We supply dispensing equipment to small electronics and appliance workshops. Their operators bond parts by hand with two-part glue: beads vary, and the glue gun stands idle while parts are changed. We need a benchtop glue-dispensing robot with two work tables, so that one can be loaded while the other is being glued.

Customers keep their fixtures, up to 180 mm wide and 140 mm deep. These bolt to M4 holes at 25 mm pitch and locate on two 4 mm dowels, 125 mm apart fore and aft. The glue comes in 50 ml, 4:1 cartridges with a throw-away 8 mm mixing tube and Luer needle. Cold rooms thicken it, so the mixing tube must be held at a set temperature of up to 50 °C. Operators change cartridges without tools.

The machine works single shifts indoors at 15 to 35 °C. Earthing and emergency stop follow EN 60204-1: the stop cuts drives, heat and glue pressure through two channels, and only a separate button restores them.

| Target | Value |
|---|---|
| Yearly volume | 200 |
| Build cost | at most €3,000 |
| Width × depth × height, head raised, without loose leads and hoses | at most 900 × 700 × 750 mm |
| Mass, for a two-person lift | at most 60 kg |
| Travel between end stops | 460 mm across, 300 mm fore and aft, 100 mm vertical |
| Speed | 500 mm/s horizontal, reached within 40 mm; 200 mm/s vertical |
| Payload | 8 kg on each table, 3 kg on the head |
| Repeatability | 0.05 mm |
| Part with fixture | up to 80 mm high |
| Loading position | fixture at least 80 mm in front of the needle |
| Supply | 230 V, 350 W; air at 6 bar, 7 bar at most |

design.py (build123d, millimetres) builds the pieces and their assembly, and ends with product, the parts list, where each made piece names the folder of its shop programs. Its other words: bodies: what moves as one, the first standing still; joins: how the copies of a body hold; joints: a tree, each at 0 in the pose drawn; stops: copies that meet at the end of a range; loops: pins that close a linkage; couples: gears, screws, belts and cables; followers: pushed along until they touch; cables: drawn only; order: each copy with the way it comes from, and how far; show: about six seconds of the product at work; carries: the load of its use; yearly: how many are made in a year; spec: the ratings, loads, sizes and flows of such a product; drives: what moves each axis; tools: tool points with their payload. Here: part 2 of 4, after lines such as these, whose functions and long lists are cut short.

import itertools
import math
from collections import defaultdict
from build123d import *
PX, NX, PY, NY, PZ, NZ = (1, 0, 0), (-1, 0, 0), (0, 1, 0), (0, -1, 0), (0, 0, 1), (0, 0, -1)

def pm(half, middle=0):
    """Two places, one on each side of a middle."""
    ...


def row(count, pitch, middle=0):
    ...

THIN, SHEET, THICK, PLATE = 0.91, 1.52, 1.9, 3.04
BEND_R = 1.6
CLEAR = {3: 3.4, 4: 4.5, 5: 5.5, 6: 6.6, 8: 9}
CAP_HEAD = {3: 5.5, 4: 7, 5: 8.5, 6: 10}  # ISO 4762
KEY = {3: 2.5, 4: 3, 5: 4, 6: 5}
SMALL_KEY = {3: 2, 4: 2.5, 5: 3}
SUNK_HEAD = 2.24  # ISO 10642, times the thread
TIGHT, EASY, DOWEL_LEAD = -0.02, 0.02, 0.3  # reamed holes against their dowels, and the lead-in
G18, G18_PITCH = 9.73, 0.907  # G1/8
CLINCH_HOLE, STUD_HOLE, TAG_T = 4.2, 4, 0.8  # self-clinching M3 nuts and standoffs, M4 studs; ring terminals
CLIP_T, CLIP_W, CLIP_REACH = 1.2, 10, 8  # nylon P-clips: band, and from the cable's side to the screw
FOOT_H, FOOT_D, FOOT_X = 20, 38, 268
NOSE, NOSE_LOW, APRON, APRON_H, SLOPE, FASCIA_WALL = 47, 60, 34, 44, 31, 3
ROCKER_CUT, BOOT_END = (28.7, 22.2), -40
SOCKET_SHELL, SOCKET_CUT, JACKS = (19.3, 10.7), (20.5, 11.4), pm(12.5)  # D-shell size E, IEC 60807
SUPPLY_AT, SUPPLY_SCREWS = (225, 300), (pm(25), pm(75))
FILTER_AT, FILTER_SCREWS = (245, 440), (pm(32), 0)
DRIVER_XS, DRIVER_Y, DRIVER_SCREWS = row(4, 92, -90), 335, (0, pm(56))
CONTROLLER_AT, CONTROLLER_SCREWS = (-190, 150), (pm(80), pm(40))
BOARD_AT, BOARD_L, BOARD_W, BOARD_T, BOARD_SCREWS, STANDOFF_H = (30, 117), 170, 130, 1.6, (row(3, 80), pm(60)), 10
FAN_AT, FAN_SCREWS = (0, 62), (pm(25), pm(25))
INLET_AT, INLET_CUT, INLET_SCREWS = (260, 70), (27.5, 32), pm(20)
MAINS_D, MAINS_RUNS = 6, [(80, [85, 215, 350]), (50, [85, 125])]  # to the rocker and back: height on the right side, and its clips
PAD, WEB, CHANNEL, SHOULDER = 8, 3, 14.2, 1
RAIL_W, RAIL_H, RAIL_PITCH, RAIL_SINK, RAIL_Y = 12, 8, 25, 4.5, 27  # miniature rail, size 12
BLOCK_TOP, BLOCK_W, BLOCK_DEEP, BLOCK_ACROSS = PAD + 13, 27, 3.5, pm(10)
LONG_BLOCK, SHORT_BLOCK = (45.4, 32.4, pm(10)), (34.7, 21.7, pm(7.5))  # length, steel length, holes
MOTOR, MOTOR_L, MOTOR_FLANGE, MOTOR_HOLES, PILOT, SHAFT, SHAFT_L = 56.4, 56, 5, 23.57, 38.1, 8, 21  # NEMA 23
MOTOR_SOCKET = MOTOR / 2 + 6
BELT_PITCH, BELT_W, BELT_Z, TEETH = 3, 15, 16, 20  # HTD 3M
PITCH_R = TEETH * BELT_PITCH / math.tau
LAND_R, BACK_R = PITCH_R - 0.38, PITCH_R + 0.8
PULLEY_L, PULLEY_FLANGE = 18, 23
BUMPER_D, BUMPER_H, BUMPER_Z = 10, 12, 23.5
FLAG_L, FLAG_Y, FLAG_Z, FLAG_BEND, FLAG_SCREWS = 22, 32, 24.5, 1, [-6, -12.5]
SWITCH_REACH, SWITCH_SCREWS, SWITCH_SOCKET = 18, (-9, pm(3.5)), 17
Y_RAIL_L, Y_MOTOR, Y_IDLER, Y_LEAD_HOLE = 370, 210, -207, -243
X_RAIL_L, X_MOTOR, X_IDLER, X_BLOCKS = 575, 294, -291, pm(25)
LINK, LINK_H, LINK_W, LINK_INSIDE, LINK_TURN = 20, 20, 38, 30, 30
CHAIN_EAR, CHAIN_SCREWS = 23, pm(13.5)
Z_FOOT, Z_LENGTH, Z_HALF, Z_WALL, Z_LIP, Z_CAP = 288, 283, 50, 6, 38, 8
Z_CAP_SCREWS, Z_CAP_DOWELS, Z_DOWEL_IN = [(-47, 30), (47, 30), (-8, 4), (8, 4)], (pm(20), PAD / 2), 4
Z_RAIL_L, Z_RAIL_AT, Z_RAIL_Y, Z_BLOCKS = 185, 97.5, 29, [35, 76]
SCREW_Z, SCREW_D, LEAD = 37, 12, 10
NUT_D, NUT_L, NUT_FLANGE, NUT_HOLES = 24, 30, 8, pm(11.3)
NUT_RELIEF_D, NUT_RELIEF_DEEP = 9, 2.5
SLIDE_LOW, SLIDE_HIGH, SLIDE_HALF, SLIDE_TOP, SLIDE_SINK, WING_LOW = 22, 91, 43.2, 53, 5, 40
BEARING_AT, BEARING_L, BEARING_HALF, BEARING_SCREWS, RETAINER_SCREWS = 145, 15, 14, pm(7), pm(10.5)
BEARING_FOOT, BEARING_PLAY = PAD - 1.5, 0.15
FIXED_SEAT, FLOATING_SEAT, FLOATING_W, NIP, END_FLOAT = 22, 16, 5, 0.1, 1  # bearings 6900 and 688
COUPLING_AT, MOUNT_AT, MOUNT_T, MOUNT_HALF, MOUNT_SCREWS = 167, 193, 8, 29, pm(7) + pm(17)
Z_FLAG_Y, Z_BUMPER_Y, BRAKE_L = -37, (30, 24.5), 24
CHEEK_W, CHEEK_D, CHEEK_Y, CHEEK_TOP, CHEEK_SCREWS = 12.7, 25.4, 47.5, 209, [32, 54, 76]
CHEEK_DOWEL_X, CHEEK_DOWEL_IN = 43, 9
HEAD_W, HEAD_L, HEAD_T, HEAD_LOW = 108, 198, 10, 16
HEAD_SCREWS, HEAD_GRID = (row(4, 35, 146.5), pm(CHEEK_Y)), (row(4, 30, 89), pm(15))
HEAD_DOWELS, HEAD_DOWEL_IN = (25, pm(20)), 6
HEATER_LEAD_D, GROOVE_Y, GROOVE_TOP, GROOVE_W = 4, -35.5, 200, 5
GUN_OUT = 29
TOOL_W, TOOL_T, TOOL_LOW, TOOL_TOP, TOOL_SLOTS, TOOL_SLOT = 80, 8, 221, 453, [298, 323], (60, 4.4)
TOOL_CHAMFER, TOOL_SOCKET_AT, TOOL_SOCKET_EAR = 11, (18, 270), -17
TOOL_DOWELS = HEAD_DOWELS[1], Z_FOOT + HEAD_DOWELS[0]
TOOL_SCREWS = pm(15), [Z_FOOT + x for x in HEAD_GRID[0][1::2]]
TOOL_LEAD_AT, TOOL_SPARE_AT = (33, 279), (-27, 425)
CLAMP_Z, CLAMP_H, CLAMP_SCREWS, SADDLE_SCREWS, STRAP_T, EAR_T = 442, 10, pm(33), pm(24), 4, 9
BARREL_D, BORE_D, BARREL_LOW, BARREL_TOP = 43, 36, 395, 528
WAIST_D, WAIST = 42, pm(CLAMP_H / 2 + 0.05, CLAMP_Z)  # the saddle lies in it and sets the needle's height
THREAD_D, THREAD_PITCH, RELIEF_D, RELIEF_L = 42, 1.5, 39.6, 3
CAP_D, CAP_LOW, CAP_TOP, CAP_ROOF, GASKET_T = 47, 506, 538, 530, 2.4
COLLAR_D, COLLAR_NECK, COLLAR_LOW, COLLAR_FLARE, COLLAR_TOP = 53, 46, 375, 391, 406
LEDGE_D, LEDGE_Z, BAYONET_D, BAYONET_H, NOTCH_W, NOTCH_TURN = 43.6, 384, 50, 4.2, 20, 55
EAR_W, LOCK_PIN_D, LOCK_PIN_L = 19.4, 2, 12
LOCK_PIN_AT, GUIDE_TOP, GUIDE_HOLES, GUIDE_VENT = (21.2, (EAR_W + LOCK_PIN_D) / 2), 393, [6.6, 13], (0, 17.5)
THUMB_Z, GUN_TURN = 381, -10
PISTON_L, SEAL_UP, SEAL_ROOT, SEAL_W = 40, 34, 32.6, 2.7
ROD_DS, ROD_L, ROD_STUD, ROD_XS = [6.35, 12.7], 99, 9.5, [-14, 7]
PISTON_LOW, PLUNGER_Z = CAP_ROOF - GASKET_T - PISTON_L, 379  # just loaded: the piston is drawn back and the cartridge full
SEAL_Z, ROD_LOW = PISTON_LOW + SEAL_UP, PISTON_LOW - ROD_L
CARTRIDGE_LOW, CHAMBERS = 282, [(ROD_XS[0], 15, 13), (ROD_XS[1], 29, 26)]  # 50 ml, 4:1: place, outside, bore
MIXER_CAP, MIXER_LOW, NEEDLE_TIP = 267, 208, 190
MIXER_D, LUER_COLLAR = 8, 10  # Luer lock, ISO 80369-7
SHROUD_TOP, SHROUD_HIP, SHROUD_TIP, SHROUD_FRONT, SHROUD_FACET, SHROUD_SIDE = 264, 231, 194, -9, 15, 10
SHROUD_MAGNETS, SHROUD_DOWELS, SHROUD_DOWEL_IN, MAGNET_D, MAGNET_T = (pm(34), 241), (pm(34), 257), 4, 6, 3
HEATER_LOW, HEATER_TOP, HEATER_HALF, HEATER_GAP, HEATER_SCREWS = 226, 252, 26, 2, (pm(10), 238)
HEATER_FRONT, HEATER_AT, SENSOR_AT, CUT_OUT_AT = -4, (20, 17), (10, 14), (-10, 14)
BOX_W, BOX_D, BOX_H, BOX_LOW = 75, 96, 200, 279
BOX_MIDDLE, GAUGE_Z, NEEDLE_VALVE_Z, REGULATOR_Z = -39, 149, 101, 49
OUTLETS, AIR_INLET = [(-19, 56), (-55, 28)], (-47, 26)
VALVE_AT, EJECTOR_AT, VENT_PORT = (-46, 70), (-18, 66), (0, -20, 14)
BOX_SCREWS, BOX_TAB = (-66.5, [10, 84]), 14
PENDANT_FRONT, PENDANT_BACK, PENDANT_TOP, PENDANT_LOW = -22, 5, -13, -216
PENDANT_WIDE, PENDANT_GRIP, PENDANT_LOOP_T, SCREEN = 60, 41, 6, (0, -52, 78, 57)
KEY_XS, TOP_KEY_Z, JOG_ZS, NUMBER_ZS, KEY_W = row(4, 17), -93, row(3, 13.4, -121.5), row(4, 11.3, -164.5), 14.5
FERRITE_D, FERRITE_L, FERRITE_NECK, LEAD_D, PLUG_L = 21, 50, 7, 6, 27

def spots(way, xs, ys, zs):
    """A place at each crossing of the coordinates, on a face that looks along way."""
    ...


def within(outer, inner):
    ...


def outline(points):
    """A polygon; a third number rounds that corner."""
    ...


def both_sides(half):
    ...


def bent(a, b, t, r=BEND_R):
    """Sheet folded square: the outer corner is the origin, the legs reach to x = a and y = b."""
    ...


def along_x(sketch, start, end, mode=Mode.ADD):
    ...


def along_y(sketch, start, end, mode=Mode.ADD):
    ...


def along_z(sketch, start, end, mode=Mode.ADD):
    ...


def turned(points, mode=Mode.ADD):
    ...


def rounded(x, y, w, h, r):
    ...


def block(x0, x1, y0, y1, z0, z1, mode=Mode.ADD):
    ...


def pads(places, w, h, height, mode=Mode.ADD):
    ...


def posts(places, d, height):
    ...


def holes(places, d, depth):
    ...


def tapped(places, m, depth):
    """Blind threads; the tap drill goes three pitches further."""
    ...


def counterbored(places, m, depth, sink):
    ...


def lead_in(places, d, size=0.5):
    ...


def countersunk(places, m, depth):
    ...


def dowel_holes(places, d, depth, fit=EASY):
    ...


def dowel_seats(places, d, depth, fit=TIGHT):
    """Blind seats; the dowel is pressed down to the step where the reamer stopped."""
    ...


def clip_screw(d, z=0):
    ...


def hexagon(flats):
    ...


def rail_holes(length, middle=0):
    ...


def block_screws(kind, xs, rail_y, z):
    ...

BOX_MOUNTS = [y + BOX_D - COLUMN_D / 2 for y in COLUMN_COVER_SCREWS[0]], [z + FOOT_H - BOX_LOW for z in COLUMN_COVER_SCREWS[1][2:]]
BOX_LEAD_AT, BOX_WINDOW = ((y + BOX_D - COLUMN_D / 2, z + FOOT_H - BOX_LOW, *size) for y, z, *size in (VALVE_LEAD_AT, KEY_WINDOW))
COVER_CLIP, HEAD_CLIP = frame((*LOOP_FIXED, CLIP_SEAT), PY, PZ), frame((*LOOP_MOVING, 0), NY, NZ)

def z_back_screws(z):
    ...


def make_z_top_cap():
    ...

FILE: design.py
def make_z_bottom_cap():
    seat = spots(PX, 0, 0, SCREW_Z)
    with BuildPart() as cap:
        add(make_z_top_cap())
        holes(seat, FLOATING_SEAT, FLOATING_W + END_FLOAT)  # bearing 688; its outer ring slides in the H7 seat, clear of the floor
        holes(seat, FLOATING_SEAT - 3, 6.5)
        lead_in(seat, FLOATING_SEAT)
        holes(spots(PX, 0, Z_BUMPER_Y[0], SCREW_Z), 4, Z_CAP)
        holes(within(seat, spots(PZ, NUT_HOLES, NUT_HOLES, 0)), NUT_RELIEF_D, NUT_RELIEF_DEEP)  # room for the ball nut's screw heads while the bumper gives
        dowel_seats(spots(PX, 0, *Z_CAP_DOWELS), 3, Z_DOWEL_IN)
    return cap.part


def make_z_motor_mount():
    top = MOUNT_AT + MOUNT_T
    with BuildPart() as mount:
        along_x(rounded(0, SCREW_Z, 2 * MOUNT_HALF, 2 * (SCREW_Z - PAD), 2), MOUNT_AT, top)
        holes(spots(PX, top, 0, SCREW_Z), PILOT + 0.1, MOUNT_T)  # NEMA 23 flange
        lead_in(spots(PX, top, 0, SCREW_Z), PILOT + 0.1)
        holes(spots(PX, top, pm(MOTOR_HOLES), pm(MOTOR_HOLES, SCREW_Z)), 5, MOUNT_T)
        holes(spots(PX, top, Z_BUMPER_Y[1], SCREW_Z), 4, MOUNT_T)
        tapped(z_back_screws(PAD)[1], 4, 7.2)
        dowel_holes(spots(NZ, MOUNT_AT + MOUNT_T / 2, 0, PAD), 3, Z_DOWEL_IN, TIGHT)
    return mount.part


def retainer_screws(x):
    return spots(PX, x, RETAINER_SCREWS, [SCREW_Z + z for z in RETAINER_SCREWS])


def make_bearing_block():
    top = BEARING_AT + BEARING_L - NIP
    seat = spots(PX, top, 0, SCREW_Z)
    with BuildPart() as housing:
        along_x(outline(both_sides([(BEARING_HALF, BEARING_FOOT, 0.4), (BEARING_HALF, SCREW_Z + 15, 2)])), BEARING_AT, top)
        holes(seat, FIXED_SEAT, 12 - NIP)  # two bearings 6900, which stand proud for the retainer
        holes(seat, FIXED_SEAT - 4, BEARING_L)
        lead_in(seat, FIXED_SEAT)
        tapped(retainer_screws(top), 3, 7)
        tapped(z_back_screws(BEARING_FOOT)[0], 5, 11)
    return housing.part


def make_bearing_retainer():
    with BuildPart() as retainer:
        along_x(rounded(0, SCREW_Z, 2 * BEARING_HALF, 2 * BEARING_HALF, 2), 0, THICK)
        holes(spots(PX, THICK, 0, SCREW_Z), 19, THICK)
        holes(retainer_screws(THICK), CLEAR[3], THICK)
    return retainer.part


def nut_screws(x):
    return spots(NX, x, NUT_HOLES, [SCREW_Z + z for z in NUT_HOLES])


def make_z_slide():
    wing, gap = CHEEK_Y + CHEEK_W / 2, BEARING_HALF + 0.7
    seat = spots(NX, SLIDE_LOW, 0, SCREW_Z)
    with BuildPart() as slide:
        along_x(outline(both_sides([(SLIDE_HALF, BLOCK_TOP), (SLIDE_HALF, WING_LOW), (wing, WING_LOW), (wing, SLIDE_TOP)])), SLIDE_LOW, SLIDE_HIGH)
        block(SLIDE_LOW + NUT_L, SLIDE_HIGH, -gap, gap, BLOCK_TOP, SLIDE_TOP, Mode.SUBTRACT)  # passes the bearing block
        holes(seat, NUT_D + 0.02, NUT_L + 3)
        lead_in(seat, NUT_D + 0.02)
        tapped(nut_screws(SLIDE_LOW), 4, 10)
        counterbored(block_screws(SHORT_BLOCK, Z_BLOCKS, Z_RAIL_Y, SLIDE_TOP), 3, SLIDE_TOP - BLOCK_TOP, SLIDE_SINK)
        holes(spots(PZ, CHEEK_SCREWS, pm(CHEEK_Y), SLIDE_TOP), 4, SLIDE_TOP - WING_LOW)
        dowel_seats(spots(PZ, CHEEK_DOWEL_X, pm(CHEEK_Y), SLIDE_TOP), 4, CHEEK_DOWEL_IN)
        tapped(spots(PX, SLIDE_HIGH, [Z_FLAG_Y - y for y in FLAG_SCREWS], FLAG_Z), 3, 6)
    return slide.part


def make_z_cheek():
    with BuildPart() as cheek:
        block(SLIDE_LOW, CHEEK_TOP, -CHEEK_W / 2, CHEEK_W / 2, 0, CHEEK_D)
        counterbored(spots(PZ, CHEEK_SCREWS, 0, CHEEK_D), 4, CHEEK_D, 6)
        tapped(spots(PZ, HEAD_SCREWS[0], 0, CHEEK_D), 5, 10)
        dowel_holes(spots(NZ, CHEEK_DOWEL_X, 0, 0), 4, CHEEK_D)
    return cheek.part


def make_head_plate():
    with BuildPart() as plate:
        along_z(rounded(HEAD_LOW + HEAD_L / 2, 0, HEAD_L, HEAD_W, 4), 0, HEAD_T)
        counterbored(spots(PZ, *HEAD_SCREWS, HEAD_T), 5, HEAD_T, 6)
        holes(spots(PZ, *HEAD_GRID, HEAD_T), 4, HEAD_T)
        dowel_seats(spots(NZ, CHEEK_DOWEL_X, pm(CHEEK_Y), 0), 4, 6.2, EASY)
        dowel_seats(spots(PZ, *HEAD_DOWELS, HEAD_T), 4, HEAD_DOWEL_IN)
        tapped([HEAD_CLIP * clip_screw(HEATER_LEAD_D)], 4, 6.7)
        along_z(rounded(GROOVE_TOP / 2, GROOVE_Y, GROOVE_TOP, GROOVE_W, 2), HEAD_T - GROOVE_W, HEAD_T, Mode.SUBTRACT)  # the heater's cable
    return plate.part


# Glue gun

def shroud_joint(places, way):
    return spots(way, places[0], GUN_OUT, places[1])


def make_tool_plate():
    back = GUN_OUT + TOOL_T
    with BuildPart() as plate:
        along_y(outline(both_sides([(TOOL_W / 2 - TOOL_CHAMFER, TOOL_LOW), (TOOL_W / 2, TOOL_LOW + TOOL_CHAMFER), (TOOL_W / 2, TOOL_TOP)])), GUN_OUT, back)
        with BuildSketch(Plane.XZ.offset(-back)):
            with Locations(*[(0, z) for z in TOOL_SLOTS]):
                SlotOverall(*TOOL_SLOT)
        extrude(amount=TOOL_T, mode=Mode.SUBTRACT)
        holes(spots(PY, TOOL_LEAD_AT[0], back, TOOL_LEAD_AT[1]), 5.5, TOOL_T)
        holes(spots(PY, TOOL_SPARE_AT[0], back, TOOL_SPARE_AT[1]), CLEAR[3], TOOL_T)
        countersunk(spots(NY, TOOL_SCREWS[0], GUN_OUT, TOOL_SCREWS[1]), 4, TOOL_T)
        countersunk(spots(PY, SADDLE_SCREWS, back, CLAMP_Z) + spots(PY, HEATER_SCREWS[0], back, HEATER_SCREWS[1]), 4, TOOL_T)
        dowel_seats(spots(PY, TOOL_DOWELS[0], back, TOOL_DOWELS[1]), 4, 4.5, EASY)
        tapped(spots(PY, TOOL_SOCKET_AT[0] + TOOL_SOCKET_EAR, back, TOOL_SOCKET_AT[1]), 3, 5)
        dowel_seats(shroud_joint(SHROUD_DOWELS, NY), 3, SHROUD_DOWEL_IN)
        holes(shroud_joint(SHROUD_MAGNETS, NY), MAGNET_D + 0.1, MAGNET_T)
    return plate.part


def make_barrel_saddle():
    with BuildPart() as saddle:
        block(-TOOL_W / 2, TOOL_W / 2, 1, GUN_OUT, -CLAMP_H / 2, CLAMP_H / 2)
        holes(spots(PZ, 0, 0, CLAMP_H / 2), WAIST_D, CLAMP_H)
        tapped(spots(NY, CLAMP_SCREWS, 1, 0) + spots(PY, SADDLE_SCREWS, GUN_OUT, 0), 4, 10)
    return saddle.part


def make_barrel_strap():
    with BuildPart() as strap:
        with BuildSketch() as plan:
            Circle(BARREL_D / 2 + STRAP_T)
            Rectangle(TOOL_W, 2 * (EAR_T + 1))
            fillet([v for v in plan.vertices() if abs(v.X) < TOOL_W / 2 - 1 and abs(v.Y) > 1], 7)
            Circle(WAIST_D / 2, mode=Mode.SUBTRACT)
            with Locations((0, -1)):  # the gap that the screws close
                Rectangle(TOOL_W, TOOL_W, align=(Align.CENTER, Align.MIN), mode=Mode.SUBTRACT)
        extrude(amount=CLAMP_H / 2, both=True)
        counterbored(spots(NY, CLAMP_SCREWS, -EAR_T - 1, 0), 4, EAR_T, 3)
    return strap.part


def make_barrel():
    r, t, groove, bore = BARREL_D / 2, THREAD_D / 2, RELIEF_D / 2, BORE_D / 2
    with BuildPart() as barrel:
        turned([(bore + 0.5, BARREL_LOW), (t - 1, BARREL_LOW), (t, BARREL_LOW + 1), (t, COLLAR_TOP - RELIEF_L), (groove, COLLAR_TOP - RELIEF_L), (groove, COLLAR_TOP), (r, COLLAR_TOP),
                (r, WAIST[0]), (WAIST_D / 2, WAIST[0]), (WAIST_D / 2, WAIST[1]), (r, WAIST[1]),
                (r, CAP_LOW), (groove, CAP_LOW), (groove, CAP_LOW + RELIEF_L), (t, CAP_LOW + RELIEF_L), (t, BARREL_TOP - 1), (t - 1, BARREL_TOP),
                (bore + 0.5, BARREL_TOP), (bore, BARREL_TOP - 1.5), (bore, BARREL_LOW + 0.5)])
    return barrel.part


def make_barrel_cap():
    r, t = CAP_D / 2, THREAD_D / 2
    with BuildPart() as cap:
        turned([(t, CAP_LOW), (r - 0.5, CAP_LOW), (r, CAP_LOW + 0.5), (r, CAP_TOP - 1), (r - 1, CAP_TOP), (G18 / 2, CAP_TOP), (G18 / 2, CAP_ROOF),  # G1/8 port
                (t + 0.25, CAP_ROOF), (t + 0.25, CAP_ROOF - RELIEF_L), (t, CAP_ROOF - RELIEF_L)])
    return cap.part


def make_collar():
    r, t, ledge, groove, roof = COLLAR_D / 2, THREAD_D / 2, LEDGE_D / 2, BAYONET_D / 2, LEDGE_Z + BAYONET_H
    with BuildPart() as collar:  # its web stops the piston, and guides the rods into the cartridge's bores
        turned([(ledge, COLLAR_LOW), (r - 0.5, COLLAR_LOW), (r, COLLAR_LOW + 0.5), (r, COLLAR_FLARE), (COLLAR_NECK / 2, COLLAR_TOP - 3), (COLLAR_NECK / 2, COLLAR_TOP),
                (t, COLLAR_TOP), (t, GUIDE_TOP + RELIEF_L), (t + 0.25, GUIDE_TOP + RELIEF_L), (t + 0.25, GUIDE_TOP), (0, GUIDE_TOP),
                (0, roof), (groove, roof), (groove, LEDGE_Z), (ledge, LEDGE_Z)])
        for x, d in zip(ROD_XS, GUIDE_HOLES):
            holes(spots(PZ, x, 0, GUIDE_TOP), d, GUIDE_TOP - roof)
        holes(spots(PZ, *GUIDE_VENT, GUIDE_TOP), 3.2, GUIDE_TOP - roof)
        holes(spots(NZ, *LOCK_PIN_AT, COLLAR_LOW), LOCK_PIN_D, LEDGE_Z - COLLAR_LOW)
        with BuildSketch(Plane.XY.offset(COLLAR_LOW)) as notches:  # the cartridge's ears go in here and turn on the ledge up to the pin
            Circle(groove)
            Rectangle(2 * COLLAR_D, NOTCH_W, rotation=-NOTCH_TURN, mode=Mode.INTERSECT)
            fillet(notches.vertices(), 2.5)
        extrude(amount=LEDGE_Z - COLLAR_LOW, mode=Mode.SUBTRACT)
        holes(spots(NY, 0, -r, THUMB_Z), 4, r)
    return collar.part


def make_piston():
    r, top = BORE_D / 2 - 0.1, PISTON_LOW + PISTON_L
    with BuildPart() as piston:
        turned([(0, PISTON_LOW), (r - 0.5, PISTON_LOW), (r, PISTON_LOW + 0.5), (r, SEAL_Z - SEAL_W / 2), (SEAL_ROOT / 2, SEAL_Z - SEAL_W / 2),
                (SEAL_ROOT / 2, SEAL_Z + SEAL_W / 2), (r, SEAL_Z + SEAL_W / 2), (r, top - 0.5), (r - 0.5, top), (0, top)])
        tapped(spots(NZ, ROD_XS, 0, PISTON_LOW), 4, ROD_STUD + 1.5)
    return piston.part


def push_rod(d):
    r, top = d / 2, ROD_L
    with BuildPart() as rod:
        turned([(0, 0), (r - 1, 0), (r, 1), (r, top), (1.5, top), (1.5, top + 1.5), (2, top + 1.5), (2, top + ROD_STUD - 0.5), (1.5, top + ROD_STUD), (0, top + ROD_STUD)])
    return rod.part


def make_hardener_rod():
    return push_rod(ROD_DS[0])


def make_resin_rod():
    return push_rod(ROD_DS[1])


def heater_plan(grow=0):
    return outline(both_sides([(HEATER_HALF + grow, GUN_OUT - HEATER_GAP + grow), (HEATER_HALF + grow, 8 - grow / 2), (14 + grow / 2, HEATER_FRONT - grow)]))


def make_heater_block():
    back = GUN_OUT - HEATER_GAP
    with BuildPart() as heater:
        along_z(heater_plan(), HEATER_LOW, HEATER_TOP)
        holes(spots(PZ, 0, 0, HEATER_TOP), MIXER_D + 0.2, HEATER_TOP - HEATER_LOW)
        block(*pm(MIXER_D / 2 + 0.1), HEATER_FRONT, 0, HEATER_LOW, HEATER_TOP, Mode.SUBTRACT)  # the mixer comes out to the front
        holes(spots(PZ, *HEATER_AT, HEATER_TOP), 6.02, HEATER_TOP - HEATER_LOW)
        tapped(spots(PZ, *SENSOR_AT, HEATER_TOP) + spots(PZ, *CUT_OUT_AT, HEATER_TOP), 4, 6.5)
        tapped(spots(PY, HEATER_SCREWS[0], back, HEATER_SCREWS[1]), 4, 7.5)
        holes(spots(PY, HEATER_AT[0], back, HEATER_TOP - 4), 3, back - HEATER_AT[1])
    return heater.part


def make_nozzle_shroud():
    half, tip, room = TOOL_W / 2, 2.5, LUER_COLLAR / 2 + 0.5
    passage = [(1.2, SHROUD_TIP), (1.2, MIXER_LOW - 10), (room, MIXER_LOW - 6), (room, SHROUD_TOP)]
    with BuildPart() as shroud:  # two dowels locate it and two magnets hold it: it pulls off to the front by hand
        along_z(outline(both_sides([(half, GUN_OUT), (half, SHROUD_SIDE, 2), (SHROUD_FACET, SHROUD_FRONT, 2)])), SHROUD_TIP, SHROUD_TOP)
        along_y(outline(both_sides([(tip, SHROUD_TIP), (half, SHROUD_HIP), (half, SHROUD_TOP)])), SHROUD_FRONT, GUN_OUT, Mode.INTERSECT)
        along_x(outline(both_sides([(tip, SHROUD_TIP), (half, SHROUD_HIP - 3), (half, SHROUD_TOP)])), -half, half, Mode.INTERSECT)  # pointed in depth too
        along_z(heater_plan(HEATER_GAP), HEATER_LOW - HEATER_GAP, SHROUD_TOP - 2.5, Mode.SUBTRACT)  # air gap round the heater block
        turned([(0, SHROUD_TIP), *passage, (0, SHROUD_TOP)], Mode.SUBTRACT)
        along_y(outline(both_sides(passage)), 0, GUN_OUT, Mode.SUBTRACT)  # open to the back
        block(-3, 3, HEATER_FRONT - HEATER_GAP, -MIXER_D / 2 - 0.2, HEATER_LOW, HEATER_TOP)  # keeps the mixer in the block's slot
        along_z(rounded(6, GUN_OUT, 42, 38, 3), SHROUD_TOP - 3, SHROUD_TOP, Mode.SUBTRACT)  # the leads
        holes(shroud_joint(SHROUD_MAGNETS, PY), MAGNET_D + 0.2, MAGNET_T)
        holes(shroud_joint(SHROUD_DOWELS, PY), 3.3, 5)
        lead_in(shroud_joint(SHROUD_DOWELS, PY), 3.3, 1)
    return shroud.part


# Air box

def box_screws():
    return spots(PZ, *BOX_SCREWS, BOX_H), spots(NZ, *BOX_SCREWS, 0)


def valve_screws():
    return spots(NZ, VALVE_AT[0], pm(9, VALVE_AT[1]), 0) + spots(NZ, EJECTOR_AT[0], pm(15, EJECTOR_AT[1]), 0)


def make_air_box():
    relief = SHEET + BEND_R + 1
    with BuildPart() as box:
        along_x(bent(BOX_D, BOX_H / 2, SHEET), -BOX_W, -relief)
        along_x(Pos(0, BOX_H) * bent(BOX_D, -BOX_H / 2, SHEET), -BOX_W, -relief)
        along_z(bent(-BOX_W, BOX_D, SHEET), relief, BOX_H - relief)
        pads(spots(PY, -relief / 2, relief, [SHEET / 2, BOX_H - SHEET / 2]), relief, SHEET, BOX_D - relief)
        for z, d in ((GAUGE_Z, 40.5), (NEEDLE_VALVE_Z, 12.2), (REGULATOR_Z, 30.5)):
            holes(spots(NY, BOX_MIDDLE, 0, z), d, SHEET)
        holes([at for x, y in OUTLETS for at in spots(PZ, x, y, BOX_H)] + spots(NZ, *AIR_INLET, 0), 12.2, SHEET)
        holes(spots(NZ, *EJECTOR_AT, 0), 16, SHEET)
        holes(spots(PX, 0, *BOX_LEAD_AT), 12, SHEET)
        along_x(rounded(*BOX_WINDOW, 4), -SHEET, 0, Mode.SUBTRACT)
        holes(sum(box_screws(), []) + valve_screws() + spots(PX, 0, *BOX_MOUNTS), CLEAR[3], SHEET)
    return box.part


def make_air_box_cover():
    relief = 2 * SHEET + BEND_R + 1
    with BuildPart() as cover:
        along_y(Pos(-BOX_W, SHEET) * bent(BOX_TAB, BOX_H / 2, SHEET), SHEET + BEND_R, BOX_D - 3)
        along_y(Pos(-BOX_W, BOX_H - SHEET) * bent(BOX_TAB, -BOX_H / 2, SHEET), SHEET + BEND_R, BOX_D - 3)
        along_z(Pos(-BOX_W, BOX_D + SHEET + 0.2) * bent(BOX_W, -BOX_D / 2, SHEET), relief, BOX_H - relief)
        holes(sum(box_screws(), []), CLINCH_HOLE, 2 * SHEET)
        holes(spots(PZ, *OUTLETS[1], BOX_H), 19, 2 * SHEET)  # clears the outlet's nut
    return cover.part


def make_connection_board():
    with BuildPart() as board:
        block(-BOARD_L / 2, BOARD_L / 2, -BOARD_W / 2, BOARD_W / 2, 0, BOARD_T)
        holes(spots(PZ, *BOARD_SCREWS, BOARD_T), 3.2, BOARD_T)
    return board.part


# Bought: screws, pins and bearings

def shank(m, length):
    return [(0, -length), (0.38 * m, -length), (m / 2, 0.12 * m - length)]


def make_cap_screw(m, length):
    r = CAP_HEAD[m] / 2
    with BuildPart() as screw:
        turned(shank(m, length) + [(m / 2, 0), (r, 0), (r, 0.9 * m), (0.9 * r, m), (0, m)])
        along_z(hexagon(KEY[m]), 0.45 * m, m, Mode.SUBTRACT)
    return screw.part


def make_button_screw(m, length):
    with BuildPart() as screw:
        turned(shank(m, length) + [(m / 2, 0), (0.95 * m, 0), (0.95 * m, 0.1 * m), (0.75 * m, 0.36 * m), (0.42 * m, 0.55 * m), (0, 0.55 * m)])
        along_z(hexagon(SMALL_KEY[m]), 0.2 * m, m, Mode.SUBTRACT)
    return screw.part


def make_sunk_screw(m, length):
    r = SUNK_HEAD * m / 2
    with BuildPart() as screw:
        turned(shank(m, length) + [(m / 2, m / 2 - r), (r, 0), (0, 0)])
        along_z(hexagon(SMALL_KEY[m]), -0.44 * m, 0, Mode.SUBTRACT)
    return screw.part


def make_set_screw(m, length):
    with BuildPart() as screw:
        turned(shank(m, length) + [(m / 2, 0), (0, 0)])
        along_z(hexagon(m / 2), -0.4 * m, 0, Mode.SUBTRACT)
    return screw.part


def hex_nut(bore, flats, height):
    with BuildPart() as nut:
        along_z(hexagon(flats), 0, height)
        holes(spots(PZ, 0, 0, height), bore, height)
    return nut.part


def ring(bore, outside, height):
    with BuildPart() as sleeve:
        turned([(bore / 2, 0), (outside / 2, 0), (outside / 2, height), (bore / 2, height)])
    return sleeve.part


def round_piece(points):
    with BuildPart() as piece:
        turned(points)
    return piece.part


def make_dowel(d, length):
    r, lead = d / 2, d / 10
    return round_piece([(0, 0), (r - lead, 0), (r, lead), (r, length - lead), (r - lead, length), (0, length)])


def make_stiff_nut():
    with BuildPart() as nut:
        add(hex_nut(4, 7, 3.2))
        turned([(2, 3.2), (3.3, 3.2), (2.8, 5), (2, 5)])
    return nut.part


def make_clinch_nut():
    return round_piece([(1.5, -0.9), (CLINCH_HOLE / 2, -0.9), (CLINCH_HOLE / 2, 0), (3.15, 0), (3.15, 1.5), (1.5, 1.5)])


def make_clinch_standoff():
    return ring(3, CLINCH_HOLE, STANDOFF_H)


def make_clinch_stud():
    return round_piece([(0, 0), (2, 0), (2, 11.5), (1.5, 12), (0, 12)])


def make_jam_nut():
    return hex_nut(4, 7, 2.2)


def make_column_dowel():
    return make_dowel(5, 20)


def make_idler_pin():
    return make_dowel(5, 26)


def make_idler_bearing_inner():
    return ring(5, 7.6, 4)


def make_idler_bearing_outer():
    return ring(8.1, 13, 4)


def make_idler_shim():
    return ring(5.1, 7.5, 1)


def make_idler_spacer():  # its belly centres it in the idler's bore
    top = PULLEY_L - 8
    return round_piece([(2.55, 0), (3.75, 0), (3.75, 1), (5.3, 1), (5.3, top - 1), (3.75, top - 1), (3.75, top), (2.55, top)])


def make_fixed_bearing_inner():
    return ring(10, 13.8, 6)


def make_fixed_bearing_outer():
    return ring(14.4, 22, 6)


def make_floating_bearing_inner():
    return ring(8, 10.6, 5)


def make_floating_bearing_outer():
    return ring(11, 16, 5)


# Bought: guides and drives

def rail_section(play=0):
    w, waist = RAIL_W / 2 + play, RAIL_W / 2 - 1 + play
    return outline(both_sides([(w, -play), (w, 3.6), (waist, 4.6), (waist, 5.4), (w, 6.4), (w, RAIL_H + play)]))


def rail(length):
    with BuildPart() as bar:
        along_x(rail_section(), -length / 2, length / 2)
        holes(spots(PZ, rail_holes(length), 0, RAIL_H), 3.5, RAIL_H)
        holes(spots(PZ, rail_holes(length), 0, RAIL_H), 6, RAIL_SINK)
    return bar.part


def rail_block(kind):
    length, steel, xs = kind
    top = BLOCK_TOP - PAD
    with BuildPart() as carriage:
        block(-steel / 2, steel / 2, -BLOCK_W / 2, BLOCK_W / 2, 3, top)
        block(-length / 2, length / 2, 0.4 - BLOCK_W / 2, BLOCK_W / 2 - 0.4, 3, top - 0.5)  # end caps and wipers
        along_x(rail_section(0.05), -length / 2, length / 2, Mode.SUBTRACT)
        holes(spots(PZ, xs, BLOCK_ACROSS, top), 3, BLOCK_DEEP)
    return carriage.part


def make_x_rail():
    return rail(X_RAIL_L)


def make_y_rail():
    return rail(Y_RAIL_L)


def make_z_rail():
    return rail(Z_RAIL_L)


def make_x_block():
    return rail_block(LONG_BLOCK)


def make_y_block():
    return rail_block(LONG_BLOCK)


def make_z_block():
    return rail_block(SHORT_BLOCK)


def make_motor():
    corners = spots(PZ, pm(MOTOR_HOLES), pm(MOTOR_HOLES), 0)
    with BuildPart() as motor:
        block(-MOTOR / 2, MOTOR / 2, -MOTOR / 2, MOTOR / 2, -MOTOR_L, 0)
        chamfer(motor.edges().filter_by(Axis.Z), 2)
        for x, y in itertools.product(pm(MOTOR_HOLES + 5), repeat=2):  # room for the screws' heads
            along_z(rounded(x, y, 19.6, 19.6, 4.8), -MOTOR_L, -MOTOR_FLANGE, Mode.SUBTRACT)
        turned([(0, 0), (PILOT / 2, 0), (PILOT / 2, 1.1), (PILOT / 2 - 0.5, 1.6), (0, 1.6)])  # pilot with its lead-in
        holes(corners, 5.1, MOTOR_FLANGE)
        holes([Pos(0, 0, 1.6)], SHAFT + 0.1, 42)
        block(-MOTOR_SOCKET, -MOTOR / 2, -8, 8, 2 - MOTOR_L, 10 - MOTOR_L)  # keyed socket
    return motor.part


def make_motor_shaft():
    with BuildPart() as shaft:
        turned([(0, -40), (SHAFT / 2, -40), (SHAFT / 2, SHAFT_L - 0.5), (SHAFT / 2 - 0.5, SHAFT_L), (0, SHAFT_L)])
        block(-SHAFT, 0.5 - SHAFT / 2, -SHAFT, SHAFT, SHAFT_L - 15, SHAFT_L, Mode.SUBTRACT)
    return shaft.part


def make_z_motor():
    return make_motor()


def make_z_motor_shaft():
    return make_motor_shaft()


def make_z_brake():
    with BuildPart() as brake:
        turned([(0, -MOTOR_L), (23, -MOTOR_L), (23, 1 - MOTOR_L - BRAKE_L), (22, -MOTOR_L - BRAKE_L), (0, -MOTOR_L - BRAKE_L)])
        pads([Rot(0, 0, 225) * Pos(24, 0, -MOTOR_L - 18)], 6, 7, 8)  # keyed socket
    return brake.part


def toothed_wheel():
    with BuildPart() as wheel:
        with BuildSketch():
            Circle(LAND_R)
            with PolarLocations(LAND_R - 0.17, TEETH, start_angle=180 / TEETH):
                Circle(1.1, mode=Mode.SUBTRACT)
        extrude(amount=PULLEY_L / 2, both=True)
        posts(spots(PZ, 0, 0, [-PULLEY_L / 2, PULLEY_L / 2 - 1]), PULLEY_FLANGE, 1)
    return wheel.part


def make_pulley():
    with BuildPart() as pulley:
        add(toothed_wheel())
        holes(spots(PZ, 0, 0, PULLEY_L / 2), SHAFT, PULLEY_L)
        holes(spots(NX, -PITCH_R, 0, 0), 4, PITCH_R)
    return pulley.part


def make_idler():
    with BuildPart() as idler:
        add(toothed_wheel())
        holes(spots(PZ, 0, 0, PULLEY_L / 2), 11, PULLEY_L)
        holes(spots(PZ, 0, 0, PULLEY_L / 2) + spots(NZ, 0, 0, -PULLEY_L / 2), 12.985, 4)
    return idler.part


def belt(centres):
    """A belt round a pulley at the origin and one at x = centres."""
    half = centres + math.pi * PITCH_R

    def point(s, r):
        turn = max(s % half - centres, 0) / PITCH_R
        x, y = min(s % half, centres) + r * math.sin(turn), r * math.cos(turn)
        return (x, y, 0) if s < half else (centres - x, -y, 0)

    tooth = [(-0.95, LAND_R), (-0.45, LAND_R - 1.1), (0.45, LAND_R - 1.1), (0.95, LAND_R)]
    inside = [point((k + 0.5) * BELT_PITCH + u, r) for k in range(round(2 * half / BELT_PITCH)) for u, r in tooth]
    with BuildSketch() as back:
        with Locations((centres / 2, 0)):
            SlotCenterToCenter(centres, 2 * BACK_R)
    with BuildPart() as loop:
        extrude(Pos(0, 0, -BELT_W / 2) * Face(back.wire(), [Wire.make_polygon(inside)]), BELT_W, dir=PZ)
    return loop.part


def make_x_belt():
    return belt(X_MOTOR - X_IDLER)


def make_y_belt():
    return belt(Y_MOTOR - Y_IDLER)


def make_ball_screw():
    shoulder, end = BEARING_AT + 3, COUPLING_AT + 12
    return round_piece([(0, -5.5), (3.6, -5.5), (4, -5.1), (4, 0), (5.2, 0), (SCREW_D / 2, 0.8), (SCREW_D / 2, shoulder), (5, shoulder),
                        (5, COUPLING_AT - 0.5), (4, COUPLING_AT - 0.5), (4, end - 0.5), (3.5, end), (0, end)])

def make_ball_nut():
    with BuildPart() as nut:
        turned([(SCREW_D / 2, -NUT_FLANGE), (20, -NUT_FLANGE), (20, 0), (NUT_D / 2, 0), (NUT_D / 2, NUT_L - 0.5), (NUT_D / 2 - 0.5, NUT_L), (SCREW_D / 2, NUT_L)])
        block(-20, 20, -15, 15, -NUT_FLANGE, NUT_L, Mode.INTERSECT)
        holes(spots(PZ, NUT_HOLES, NUT_HOLES, 0), CLEAR[4], NUT_FLANGE)
    return nut.part


def make_lock_nut():
    with BuildPart() as nut:
        along_z(hexagon(14), 1, 6)
        posts([Pos()], 13.6, 1)
        holes([Pos(0, 0, 6)], 10, 6)
    return nut.part


def make_coupling():
    with BuildPart() as coupling:
        turned([(4, 0), (10, 0), (10, 8), (8.5, 8), (8.5, 17), (10, 17), (10, 25), (4, 25)])
        for z in (4, 21):  # slit hubs with their screws
            block(-0.5, 0.5, 0, 10, z - 4, z + 4, Mode.SUBTRACT)
            holes(spots(PX, 10, 6.7, z), 4.6, 6.5)
            posts(spots(PX, -3, 6.7, z), 2.5, 7)
            posts(spots(PX, 3.5, 6.7, z), 4.2, 2.5)
    return coupling.part


def make_bumper():
    return round_piece([(0, 1.5), (BUMPER_D / 2, 1.5), (BUMPER_D / 2, BUMPER_H, 1), (0, BUMPER_H)])


def make_bumper_stud():
    return round_piece(shank(4, 6) + [(2, 0), (BUMPER_D / 2, 0), (BUMPER_D / 2, 1.5), (0, 1.5)])


def make_home_switch():
    with BuildPart() as switch:
        block(-13, 3.2, -6.8, 6.8, 0, 4)
        block(-SWITCH_SOCKET, -13, -3, 3, 0, 4)  # keyed socket; its 1.25 mm plug passes the lead bush
        block(-3.2, 3.2, -6.8, 6.8, 0, 15)
        block(-3.2, 3.2, -2.5, 2.5, 6, 15, Mode.SUBTRACT)
        holes(spots(PZ, *SWITCH_SCREWS, 4), 3.2, 4)
    return switch.part


# Bought: drag chain; +z of a link is the inside of the bend

def link_plates(centre, reach, inner, outer):
    """A pair of side plates, round about one pin and hollow about the next."""
    r, way = LINK_H / 2, math.copysign(1, reach)
    with BuildSketch() as plate:
        add(outline([(centre, -r), (centre + way * 17, -r), (centre + way * 14.5, r), (centre, r)]))
        with Locations((centre, 0)):
            Circle(r - 0.01)
        with Locations((centre + reach, 0)):
            Circle(r + 0.4, mode=Mode.SUBTRACT)
    along_y(plate.sketch, inner, outer)
    along_y(plate.sketch, -outer, -inner)


def link_eyes():
    link_plates(0, LINK, LINK_W / 2 - 1.9, LINK_W / 2)


def link_pins(x):
    link_plates(x, -LINK, LINK_INSIDE / 2, LINK_W / 2 - 2.1)
    posts(spots(PY, x, LINK_INSIDE / 2, 0) + spots(NY, x, -LINK_INSIDE / 2, 0), 5, 3.5)


def make_chain_link():
    with BuildPart() as link:
        link_eyes()
        link_pins(LINK)
        pads(spots(PZ, LINK / 2, 0, [-LINK_H / 2, LINK_H / 2 - 2]), 6.5, LINK_W, 2)  # cross bars
        holes(spots(PY, 0, LINK_W / 2, 0), 5.2, LINK_W)
    return link.part


def chain_ears(way, z):
    """The end piece's two ears and the bar between them, on the side z."""
    for y in (-1, 1):
        block(way * 7, way * (CHAIN_EAR + 8), y * 9.5, y * LINK_W / 2, z * (LINK_H / 2 - 2), z * LINK_H / 2)
        block(way * 11, way * (CHAIN_EAR + 8), y * (LINK_W / 2 - 1.9), y * LINK_W / 2, 0, z * LINK_H / 2)
    block(way * 7, way * 10, -LINK_W / 2, LINK_W / 2, z * (LINK_H / 2 - 2), z * LINK_H / 2)
    holes(spots(PZ, way * CHAIN_EAR, CHAIN_SCREWS, LINK_H / 2), CLEAR[3], LINK_H)


def make_chain_fixed_end():
    with BuildPart() as end:
        link_pins(0)
        chain_ears(-1, -1)
    return end.part


def make_chain_moving_end():
    with BuildPart() as end:
        link_eyes()
        chain_ears(1, 1)
        holes(spots(PY, 0, LINK_W / 2, 0), 5.2, LINK_W)
    return end.part


# Bought: feet and switches

def make_foot():
    with BuildPart() as foot:
        turned([(0, 5), (FOOT_D / 2, 5), (FOOT_D / 2, 11, 3), (7, 14), (4, 14), (4, FOOT_H + 16), (0, FOOT_H + 16)])
        along_z(hexagon(13), 13, FOOT_H)
    return foot.part


def make_foot_pad():
    return round_piece([(0, 0), (FOOT_D / 2 - 2, 0), (FOOT_D / 2 - 0.5, 5), (0, 5)])


def make_push_button():
    with BuildPart() as button:
        turned([(0, -30), (8.5, -30), (8.5, -16), (9.5, -16), (9.5, 0), (11, 0), (11, 0.8), (9.5, 2), (7.6, 2), (7.6, 0.5), (7.25, 0.5), (7.25, 2.3), (0, 2.3)])
        pads(spots(NZ, row(3, 4.75), 0, -30), 0.5, 2.8, 7)
    return button.part


def make_push_button_nut():
    return hex_nut(19, 22, 3)


def make_stop_body():
    with BuildPart() as body:
        turned([(0, -28), (7.5, -28), (7.5, -9.5), (8, -9.5), (8, 0), (10, 0), (10, 5), (0, 5)])
        pads(spots(NZ, pm(4), pm(4), -28), 0.5, 2.8, 6)
    return body.part


def make_stop_head():
    return round_piece([(0, 5), (8, 5), (8, 9), (14, 10), (15.5, 17, 1.5), (9, 20.5, 15), (0, 20.5)])


def make_stop_nut():
    return hex_nut(16, 19, 4)


def make_stop_collar():
    return ring(16.2, 40, 0.5)


def make_rocker_housing():
    w, h = ROCKER_CUT
    with BuildPart() as housing:
        along_z(rounded(0, 0, 31, 25, 1), 0, 2.2)
        along_z(rounded(0, 0, w - 0.3, h - 0.3, 1.5), -17, 0)
        along_y(outline(both_sides([(w / 2 + 0.5, -FASCIA_WALL), (w / 2 - 0.2, -11)])), -4.8, 4.8)  # snap wedges
        block(-12, 12, -9.5, 9.5, -4, 2.2, Mode.SUBTRACT)
        pads(spots(NZ, [0, 10], pm(5.5), -17), 0.8, 6.3, 9)
    return housing.part


def make_rocker():
    with BuildPart() as rocker:
        along_y(outline([(-11.8, -4), (11.8, -4), (11.8, 6), (0, 2.8), (-11.8, 2.6)]), -9.3, 9.3)
    return rocker.part


def make_rocker_boot():
    w, h = (side - 0.3 for side in ROCKER_CUT)
    with BuildPart() as boot:
        along_z(rounded(0, 0, w + 2.4, h + 2.4, 2.7), BOOT_END, -11.5)
        along_z(rounded(0, 0, w - 1.5, h - 1.3, 1.5), BOOT_END + 1.3, -11.5, Mode.SUBTRACT)  # stretched 6 % over the housing
        holes(spots(NZ, [0, 10], 0, BOOT_END), MAINS_D, 1.3)
    return boot.part


def d_shell(grow=0):
    return outline(both_sides([(7.6 + grow, -4 - grow, 2), (8.8 + grow, 4 + grow, 2)]))


def make_pendant_socket():
    with BuildPart() as socket:
        along_z(rounded(0, 0, 31, 12.5, 1), 0, 1)
        along_z(rounded(0, 0, *SOCKET_SHELL, 2), -9, 5)
        along_z(d_shell(), 0, 5, Mode.SUBTRACT)
        holes(spots(PZ, JACKS, 0, 1), 3.2, 1)
    return socket.part


def make_jack_post():
    with BuildPart() as post:
        along_z(hexagon(4.8), 0, 4)
        turned(shank(3, 5) + [(1.5, 0), (0, 0)])
        holes([Pos(0, 0, 4)], 3, 3.5)
    return post.part


def make_plug():
    with BuildPart() as plug:
        along_y(outline(both_sides([(17, 0), (17, 14, 2), (9.4, 14), (9.4, PLUG_L - 5, 3), (5, PLUG_L)])), -7.5, 7.5)
        along_z(rounded(0, 0, 34, 15, 3), 0, PLUG_L, Mode.INTERSECT)
        for y in pm(7.5):  # grip panels
            along_y(outline(both_sides([(8, 3, 1), (6, PLUG_L - 8, 3)])), y - 0.6, y + 0.6, Mode.SUBTRACT)
        along_z(d_shell(), -4.5, 0)
        holes(spots(PZ, JACKS, 0, 14), 3.2, 14)
    return plug.part


def make_plug_screw():
    return round_piece(shank(3, 16.7) + [(1.5, 0), (2.9, 0), (2.9, 14, 1), (0, 14)])


def make_ferrite():
    r, half = FERRITE_D / 2, FERRITE_L / 2
    neck = [(radius, half - z) for k in range(3) for radius, z in ((4.4 + 0.4 * k, 2.2 * k), (4.4 + 0.4 * k, 2.2 * k + 1.4), (3.8, 2.2 * k + 1.4), (3.8, 2.2 * k + 2.2))]
    end = [(LEAD_D / 2, half), *neck[:-1], (3.8, half - FERRITE_NECK), (r, half - FERRITE_NECK, 3)]  # a ribbed strain relief at each end
    return round_piece(end + [(p[0], -p[1], *p[2:]) for p in end[::-1]])


# Bought: pendant

def make_pendant_case():
    plan = outline(both_sides([(0, PENDANT_TOP + 1, 300), (PENDANT_WIDE - 1, PENDANT_TOP - 2, 7), (PENDANT_WIDE, -90, 35), (PENDANT_GRIP + 0.5, -120, 50),
                               (PENDANT_GRIP, PENDANT_LOW + 3, 7), (20, PENDANT_LOW, 60)]))
    with BuildPart() as case:
        along_y(plan, PENDANT_FRONT, PENDANT_BACK)
        fillet(case.edges().group_by(Axis.Y)[0] + case.edges().group_by(Axis.Y)[-1], 5)
        along_y(rounded(*SCREEN, 2), PENDANT_FRONT, PENDANT_FRONT + 2.5, Mode.SUBTRACT)
        chamfer(case.faces().sort_by(Axis.Y)[0].inner_wires()[0].edges(), 1.5)  # the screen's bezel
        along_y(rounded(0, -137, 69, 104, 2), PENDANT_FRONT, PENDANT_FRONT + 0.6, Mode.SUBTRACT)
        along_z(Pos(0, -8) * d_shell(), PENDANT_LOW, PENDANT_LOW + 5, Mode.SUBTRACT)
        holes(spots(NZ, JACKS, -8, PENDANT_LOW), 3, 4)
    return case.part


def make_pendant_loop():
    with BuildPart() as loop:
        along_y(outline(both_sides([(34, -20), (34, -2, 4), (27, 5.5, 5)])), *pm(PENDANT_LOOP_T / 2))
        along_y(outline(both_sides([(27.5, -20), (27.5, -4, 2), (23.5, 0, 2)])), *pm(PENDANT_LOOP_T / 2), Mode.SUBTRACT)
        add(make_pendant_case(), mode=Mode.SUBTRACT)
    return loop.part


def make_pendant_screen():
    with BuildPart() as screen:
        along_y(rounded(*SCREEN, 2), PENDANT_FRONT + 1.5, PENDANT_FRONT + 2.5)
    return screen.part


def key(width, height):
    with BuildPart() as cap:
        along_y(rounded(0, 0, width, height, 1.5), PENDANT_FRONT - 0.4, PENDANT_FRONT + 0.6)
    return cap.part


def make_number_key():
    return key(KEY_W, 9.6)


def make_enter_key():
    return key(21, 9.6)


def make_function_key():
    return key(KEY_W, 10)


def make_jog_key():
    return key(KEY_W, 11.4)


def make_run_key():
    return make_jog_key()


def make_halt_key():
    return make_jog_key()


# Bought: electrics

def make_power_supply():
    with BuildPart() as supply:
        block(-57.5, 57.5, -107.5, 107.5, 0, 30)
        block(-56, 56, -107.5, -90.5, 8, 30, Mode.SUBTRACT)
        block(-44, 44, -105, -92, 8, 18)
        pads(spots(PZ, row(10, 9.5), -98.5, 18), 1.2, 13, 5)  # barriers between the nine terminals
        holes(spots(PZ, 0, 50, 30), 60, 1.5)
        holes(spots(NZ, *SUPPLY_SCREWS, 0), 4, 5)
    return supply.part


def make_terminal_cover():
    with BuildPart() as cover:
        block(-44, 44, -106, -92, 23, 24)
    return cover.part


def make_mains_filter():
    with BuildPart() as can:
        along_z(rounded(0, 0, 52, 40, 3), 0, 28)
        along_z(rounded(0, 0, 72, 14, 3), 0, 1)
        pads(spots(PZ, pm(18), pm(8), 28), 0.8, 6.3, 8)
        holes(spots(PZ, *FILTER_SCREWS, 1), CLEAR[3], 1)
    return can.part


def make_driver():
    with BuildPart() as driver:
        block(-37.5, 37.5, -59, 59, 0, 3)
        block(-37.5, 25, -51, 51, 3, 34)
        pads(spots(PZ, 31, pm(26), 3), 12, 36, 18)  # plug-in terminals: signals in front, supply and motor behind
        pads(spots(PZ, row(7, 8, -6), 0, 30), 4, 102, 4, Mode.SUBTRACT)
        holes(spots(PZ, *DRIVER_SCREWS, 3), CLEAR[3], 3)
    return driver.part


def make_controller():
    with BuildPart() as controller:
        block(-85, 85, -50, 50, 0, 1)
        block(-75, 75, -50, 50, 0, 28)
        pads(spots(PZ, 0, 38, 28), 100, 10, 6)  # step and direction
        pads(spots(PZ, 62, -8, 28), 12, 54, 6)  # 44-pin D-shell
        pads(spots(PZ, -31, -38, 28), 31, 12, 6)  # pendant
        holes(spots(PZ, *CONTROLLER_SCREWS, 1), CLEAR[3], 1)
    return controller.part


def make_fan_frame():
    with BuildPart() as housing:
        for z in (0, 21):
            along_z(rounded(0, 0, 60, 60, 4), z, z + 4)
        posts([Pos()], 59.6, 25)
        holes([Pos(0, 0, 25)], 57, 25)
        pads([Rot(0, 0, a) for a in (45, 135)], 58, 3, 3)
        posts([Pos()], 31, 4)
        holes(spots(PZ, *FAN_SCREWS, 25), 4.3, 25)
    return housing.part


def make_fan_rotor():
    with BuildPart() as rotor:
        posts([Pos(0, 0, 4)], 31, 19)
        with Locations(*[Rot(0, 0, 360 * k / 7) * Pos(20.5, 0, 14) * Rot(45, 0, 0) for k in range(7)]):
            Box(13, 16, 1)
    return rotor.part


def make_mains_inlet():
    with BuildPart() as inlet:
        along_z(rounded(0, 0, 31, 36, 2), 0, 3)
        along_z(rounded(0, 0, 50, 12, 5), 0, 3)
        along_z(rounded(0, 0, INLET_CUT[0] - 0.4, INLET_CUT[1] - 0.4, 2), -24, 0)
        along_z(outline(both_sides([(12.2, -3), (12.2, 8), (7.5, 13)])), -14, 3, Mode.SUBTRACT)  # IEC 60320 C14
        pads(spots(PZ, pm(7), 3, -14) + spots(PZ, 0, 7, -14), 2, 4, 14)
        pads(spots(NZ, pm(7), -4, -24) + spots(NZ, 0, 8, -24), 0.8, 4.8, 8)
        block(-11, 11, -14, -7, 2.4, 3, Mode.SUBTRACT)  # fuse drawer
        countersunk(spots(PZ, INLET_SCREWS, 0, 3), 3, 3)
    return inlet.part


def make_earth_tag():
    with BuildPart() as tag:
        posts([Pos()], 9, TAG_T)
        block(0, 16, -2.5, 2.5, 0, TAG_T)
        block(8, 16, -2.5, 2.5, 0, 4)
        holes([Pos(0, 0, TAG_T)], 4.3, TAG_T)
    return tag.part


def make_lead_bush():
    with BuildPart() as bush:
        turned([(3.5, 0.8), (5.5, 0.8), (5.5, 0), (4.4, 0), (4.4, -PAD), (4.85, -PAD), (4.3, -PAD - SHEET), (3.5, -PAD - SHEET)])
        pads([Rot(0, 0, a) * Pos(0, 0, -PAD - SHEET) for a in (45, 135)], 12, 1.2, PAD, Mode.SUBTRACT)  # four barbed fingers
    return bush.part


def p_clip(d):
    with BuildPart() as clip:
        along_z(rounded((d / 2 + CLIP_REACH + 5) / 2, 0, d / 2 + CLIP_REACH + 5, CLIP_W, 1), 0, 2 * CLIP_T)
        posts(spots(PY, 0, -CLIP_W / 2, d / 2 + CLIP_T), d + 2 * CLIP_T - 0.02, CLIP_W)
        holes(spots(PY, 0, CLIP_W / 2, d / 2 + CLIP_T), d, CLIP_W)
        holes([clip_screw(d, 2 * CLIP_T)], 4.4, 2 * CLIP_T)
    return clip.part


def make_cable_clip():
    return p_clip(HEATER_LEAD_D)


def make_mains_clip():
    return p_clip(MAINS_D)


def make_grommet():
    return round_piece([(4, 2), (8, 2), (8, 0), (6, 0), (6, -PLATE), (8, -PLATE), (8, -PLATE - 2), (4, -PLATE - 2)])


# Bought: air

def make_gauge():
    with BuildPart() as gauge:
        turned([(0, -34), (5, -34), (5, -22), (20, -22), (20, 0), (22.5, 0), (22.5, 4), (20.5, 7), (18, 7), (18, 6), (18.5, 6), (18.5, 5), (18, 5), (18, 2), (18.5, 2), (18.5, 1), (0, 1)])
        posts(spots(NY, 0, 0, -29), 9, 12)  # push-in elbow
    return gauge.part


def make_gauge_nut():
    return hex_nut(40, 46, 4)


def make_gauge_dial():
    with BuildPart() as dial:
        posts([Pos(0, 0, 1)], 37, 1)
        pads([Rot(0, 0, a) * Pos(0, 15, 1.7) for a in row(11, 27)], 0.6, 4, 0.3, Mode.SUBTRACT)
        pads([Rot(0, 0, a + b) * Pos(0, 16, 1.7) for a in row(10, 27) for b in row(4, 5.4)], 0.3, 2, 0.3, Mode.SUBTRACT)
        pads([Pos(0, 0, 2)], 1.8, 1.8, 1.2)  # the spindle and its cap
        posts([Pos(0, 0, 3.2)], 3.6, 0.6)
    return dial.part


def make_gauge_pointer():
    with BuildPart() as pointer:
        along_z(Rot(0, 0, 130) * outline([(-1.3, -8), (1.3, -8), (0.3, 15), (-0.3, 15)]), 2.4, 3)
        posts([Pos(0, 0, 2)], 5, 1.2)
        pads([Pos(0, 0, 2)], 1.8, 1.8, 1.2, Mode.SUBTRACT)
    return pointer.part


def make_gauge_window():
    return round_piece([(0, 5), (18.5, 5), (18.5, 6), (0, 6)])


def make_regulator():
    with BuildPart() as regulator:
        along_z(rounded(0, 0, 40, 40, 5), -42, -SHEET)
        posts([Pos(0, 0, -SHEET)], 30, 11)
        along_z(hexagon(8), 0, 22)  # the knob's spindle and its head
        posts([Pos(0, 0, 22)], 11, 2)
        posts(spots(PY, row(3, 12), 20, -34) + spots(NY, AIR_INLET[0] - BOX_MIDDLE, -20, -AIR_INLET[1]), 10, 4)  # push-in ports
    return regulator.part


def make_regulator_knob():
    with BuildPart() as knob:
        turned([(0, 11 - SHEET), (14, 11 - SHEET), (13, 32, 2), (9, 32), (9, 31.3), (0, 31.3)])
        holes([Rot(0, 0, a) * Pos(14.3, 0, 32) for a in row(12, 30)], 3.5, 17)
        add(make_regulator(), mode=Mode.SUBTRACT)
    return knob.part


def make_regulator_nut():
    with BuildPart() as nut:
        along_z(Rot(0, 0, 30) * hexagon(36), 0, 7)
        turned([(15, 0), (19.5, 0), (19.5, 5.5), (18, 7), (15, 7)], Mode.INTERSECT)
    return nut.part


def make_needle_valve():
    with BuildPart() as valve:
        block(-8, 8, -12, 12, -16, -SHEET)
        turned([(0, -SHEET), (6, -SHEET), (6, 8), (2.5, 8), (2.5, 17), (0, 17)])
        posts(spots(NZ, 0, pm(6), -16), 9, 4)  # push-in ports
    return valve.part


def make_needle_valve_knob():
    with BuildPart() as knob:
        turned([(2.5, 13), (8, 13), (8, 21), (7, 22), (0, 22), (0, 17), (2.5, 17)])
        holes([Rot(0, 0, a) * Pos(8.2, 0, 22) for a in row(18, 20)], 1.2, 9)
    return knob.part


def make_panel_nut():
    return hex_nut(12, 14, 3)


def bulkhead(height):
    with BuildPart() as fitting:
        along_z(hexagon(14), 0, height / 2)
        posts([Pos(0, 0, -14)], 12, 14)
        posts([Pos()], 11, height)
        holes([Pos(0, 0, height)], 6, height + 14)
        add(Pos(0, 0, height) * make_release_ring(), mode=Mode.SUBTRACT)
    return fitting.part


def make_outlet_fitting():
    return bulkhead(7)


def make_inlet_fitting():
    return bulkhead(13)


def make_cap_fitting():
    with BuildPart() as fitting:
        along_z(hexagon(12), 0, 7)
        posts([Pos(0, 0, -6)], G18, 16)
        holes([Pos(0, 0, 10)], 4.5, 16)
        holes([Pos(0, 0, 10)], 6, 12)
        add(Pos(0, 0, 10) * make_release_ring(), mode=Mode.SUBTRACT)
    return fitting.part


def make_release_ring():
    return round_piece([(3, -5), (4.4, -5), (4.4, -3.5), (3.8, -3.5), (3.8, 2), (6, 2), (6, 3.6), (3, 3.6)])


def make_solenoid_valve():
    with BuildPart() as valve:
        block(-11, 11, -16, 16, 0, 24)
        along_z(rounded(0, 0, 22, 26, 3), 24, 52)
        block(-11, 11, -16, 16, 52, 64)
        posts(spots(PZ, 0, row(3, 10), 64), 9, 4)  # P, A and R
        block(11, 19, -6, 6, 34, 50)  # coil plug
        holes(spots(NZ, 0, pm(9), 0), 3, 8)
    return valve.part


def make_ejector():
    with BuildPart() as ejector:
        block(-9, 9, -20, 20, 0, 22)
        posts(spots(PZ, 0, pm(12), 22), 9, 4)
        holes(spots(NZ, 0, 0, 0) + spots(NY, *VENT_PORT), G18, 8)
        holes(spots(NZ, 0, pm(15), 0), 3, 8)
    return ejector.part


def make_vent_valve():  # the barrel blows down through it, past the ejector's throat; a vacuum shuts it
    with BuildPart() as valve:
        turned([(2.5, -6), (G18 / 2, -6), (G18 / 2, 0), (6, 0), (6, 20), (2.5, 20)])
        along_z(hexagon(13), 0, 7)
        holes([Pos(0, 0, 7)], 5, 7)
    return valve.part


def make_silencer():
    with BuildPart() as silencer:
        turned([(0, -6), (G18 / 2, -6), (G18 / 2, 0), (7, 0), (7, 31, 1), (0, 31)])
        pads([Rot(0, 0, a) * Pos(7, 0, z) for a in row(6, 60) for z in (6, 18)], 1.6, 2.2, 10, Mode.SUBTRACT)
    return silencer.part


# Bought: the gun's seals, heater and consumables

def make_cap_gasket():
    return ring(34, THREAD_D - 0.2, GASKET_T)


def make_piston_seal():
    with BuildPart() as seal:
        Torus(17, 1)
    return seal.part


def make_lock_pin():  # its slot is closed in the hole
    return ring(LOCK_PIN_D - 0.8, LOCK_PIN_D, LOCK_PIN_L)


def make_thumb_screw():
    with BuildPart() as screw:
        turned(shank(4, 14) + [(2, 0), (7.5, 0), (7.5, 8, 1.5), (0, 8)])
        holes([Rot(0, 0, a) * Pos(7.9, 0, 8) for a in row(12, 30)], 1.8, 8)
    return screw.part


def make_cartridge():
    top = LEDGE_Z + BAYONET_H - 0.2
    with BuildPart() as cartridge:
        with BuildSketch(Plane.XY.offset(LEDGE_Z)) as ears:
            Circle(BAYONET_D / 2 - 0.2)
            Rectangle(2 * BAYONET_D, EAR_W, mode=Mode.INTERSECT)
            fillet(ears.vertices(), 2.5)
        extrude(amount=top - LEDGE_Z)
        with BuildSketch(Plane.XY.offset(COLLAR_LOW + 1)):
            Circle(LEDGE_D / 2 - 0.2)
            Rectangle(LEDGE_D, CHAMBERS[1][1] + 1, mode=Mode.INTERSECT)
        extrude(amount=top - COLLAR_LOW - 1)
        for x, outside, bore in CHAMBERS:
            add(Pos(x, 0, 0) * round_piece([(0, CARTRIDGE_LOW), (outside / 2 - 2.5, CARTRIDGE_LOW), (outside / 2, CARTRIDGE_LOW + 3), (outside / 2, top), (0, top)]))
        pads([Pos(ROD_XS[1], 0, CARTRIDGE_LOW) * Rot(0, 0, a) for a in row(6, 30)], CHAMBERS[1][1] - 0.4, 1, 3)  # ribs on the shoulder
        posts([Pos(0, 0, CARTRIDGE_LOW - 8)], 11, 8)
        block(-12, 0, -3, 3, CARTRIDGE_LOW, CARTRIDGE_LOW + 5)
        for x, outside, bore in CHAMBERS:
            holes([Pos(x, 0, top)], bore, top - CARTRIDGE_LOW - 4)
        holes([Pos(0, 0, CARTRIDGE_LOW + 4)], 5, 12)
        block(-11, 0, -1, 1, CARTRIDGE_LOW + 1.5, CARTRIDGE_LOW + 4, Mode.SUBTRACT)
    return cartridge.part


def plunger(bore):  # a cup that the rod only pushes
    r = bore / 2
    return round_piece([(0, -8), (r, -8), (r, 4), (r - 1.5, 4), (r - 1.5, 0), (0, 0)])


def make_hardener_plunger():
    return plunger(CHAMBERS[0][2])


def make_resin_plunger():
    return plunger(CHAMBERS[1][2])
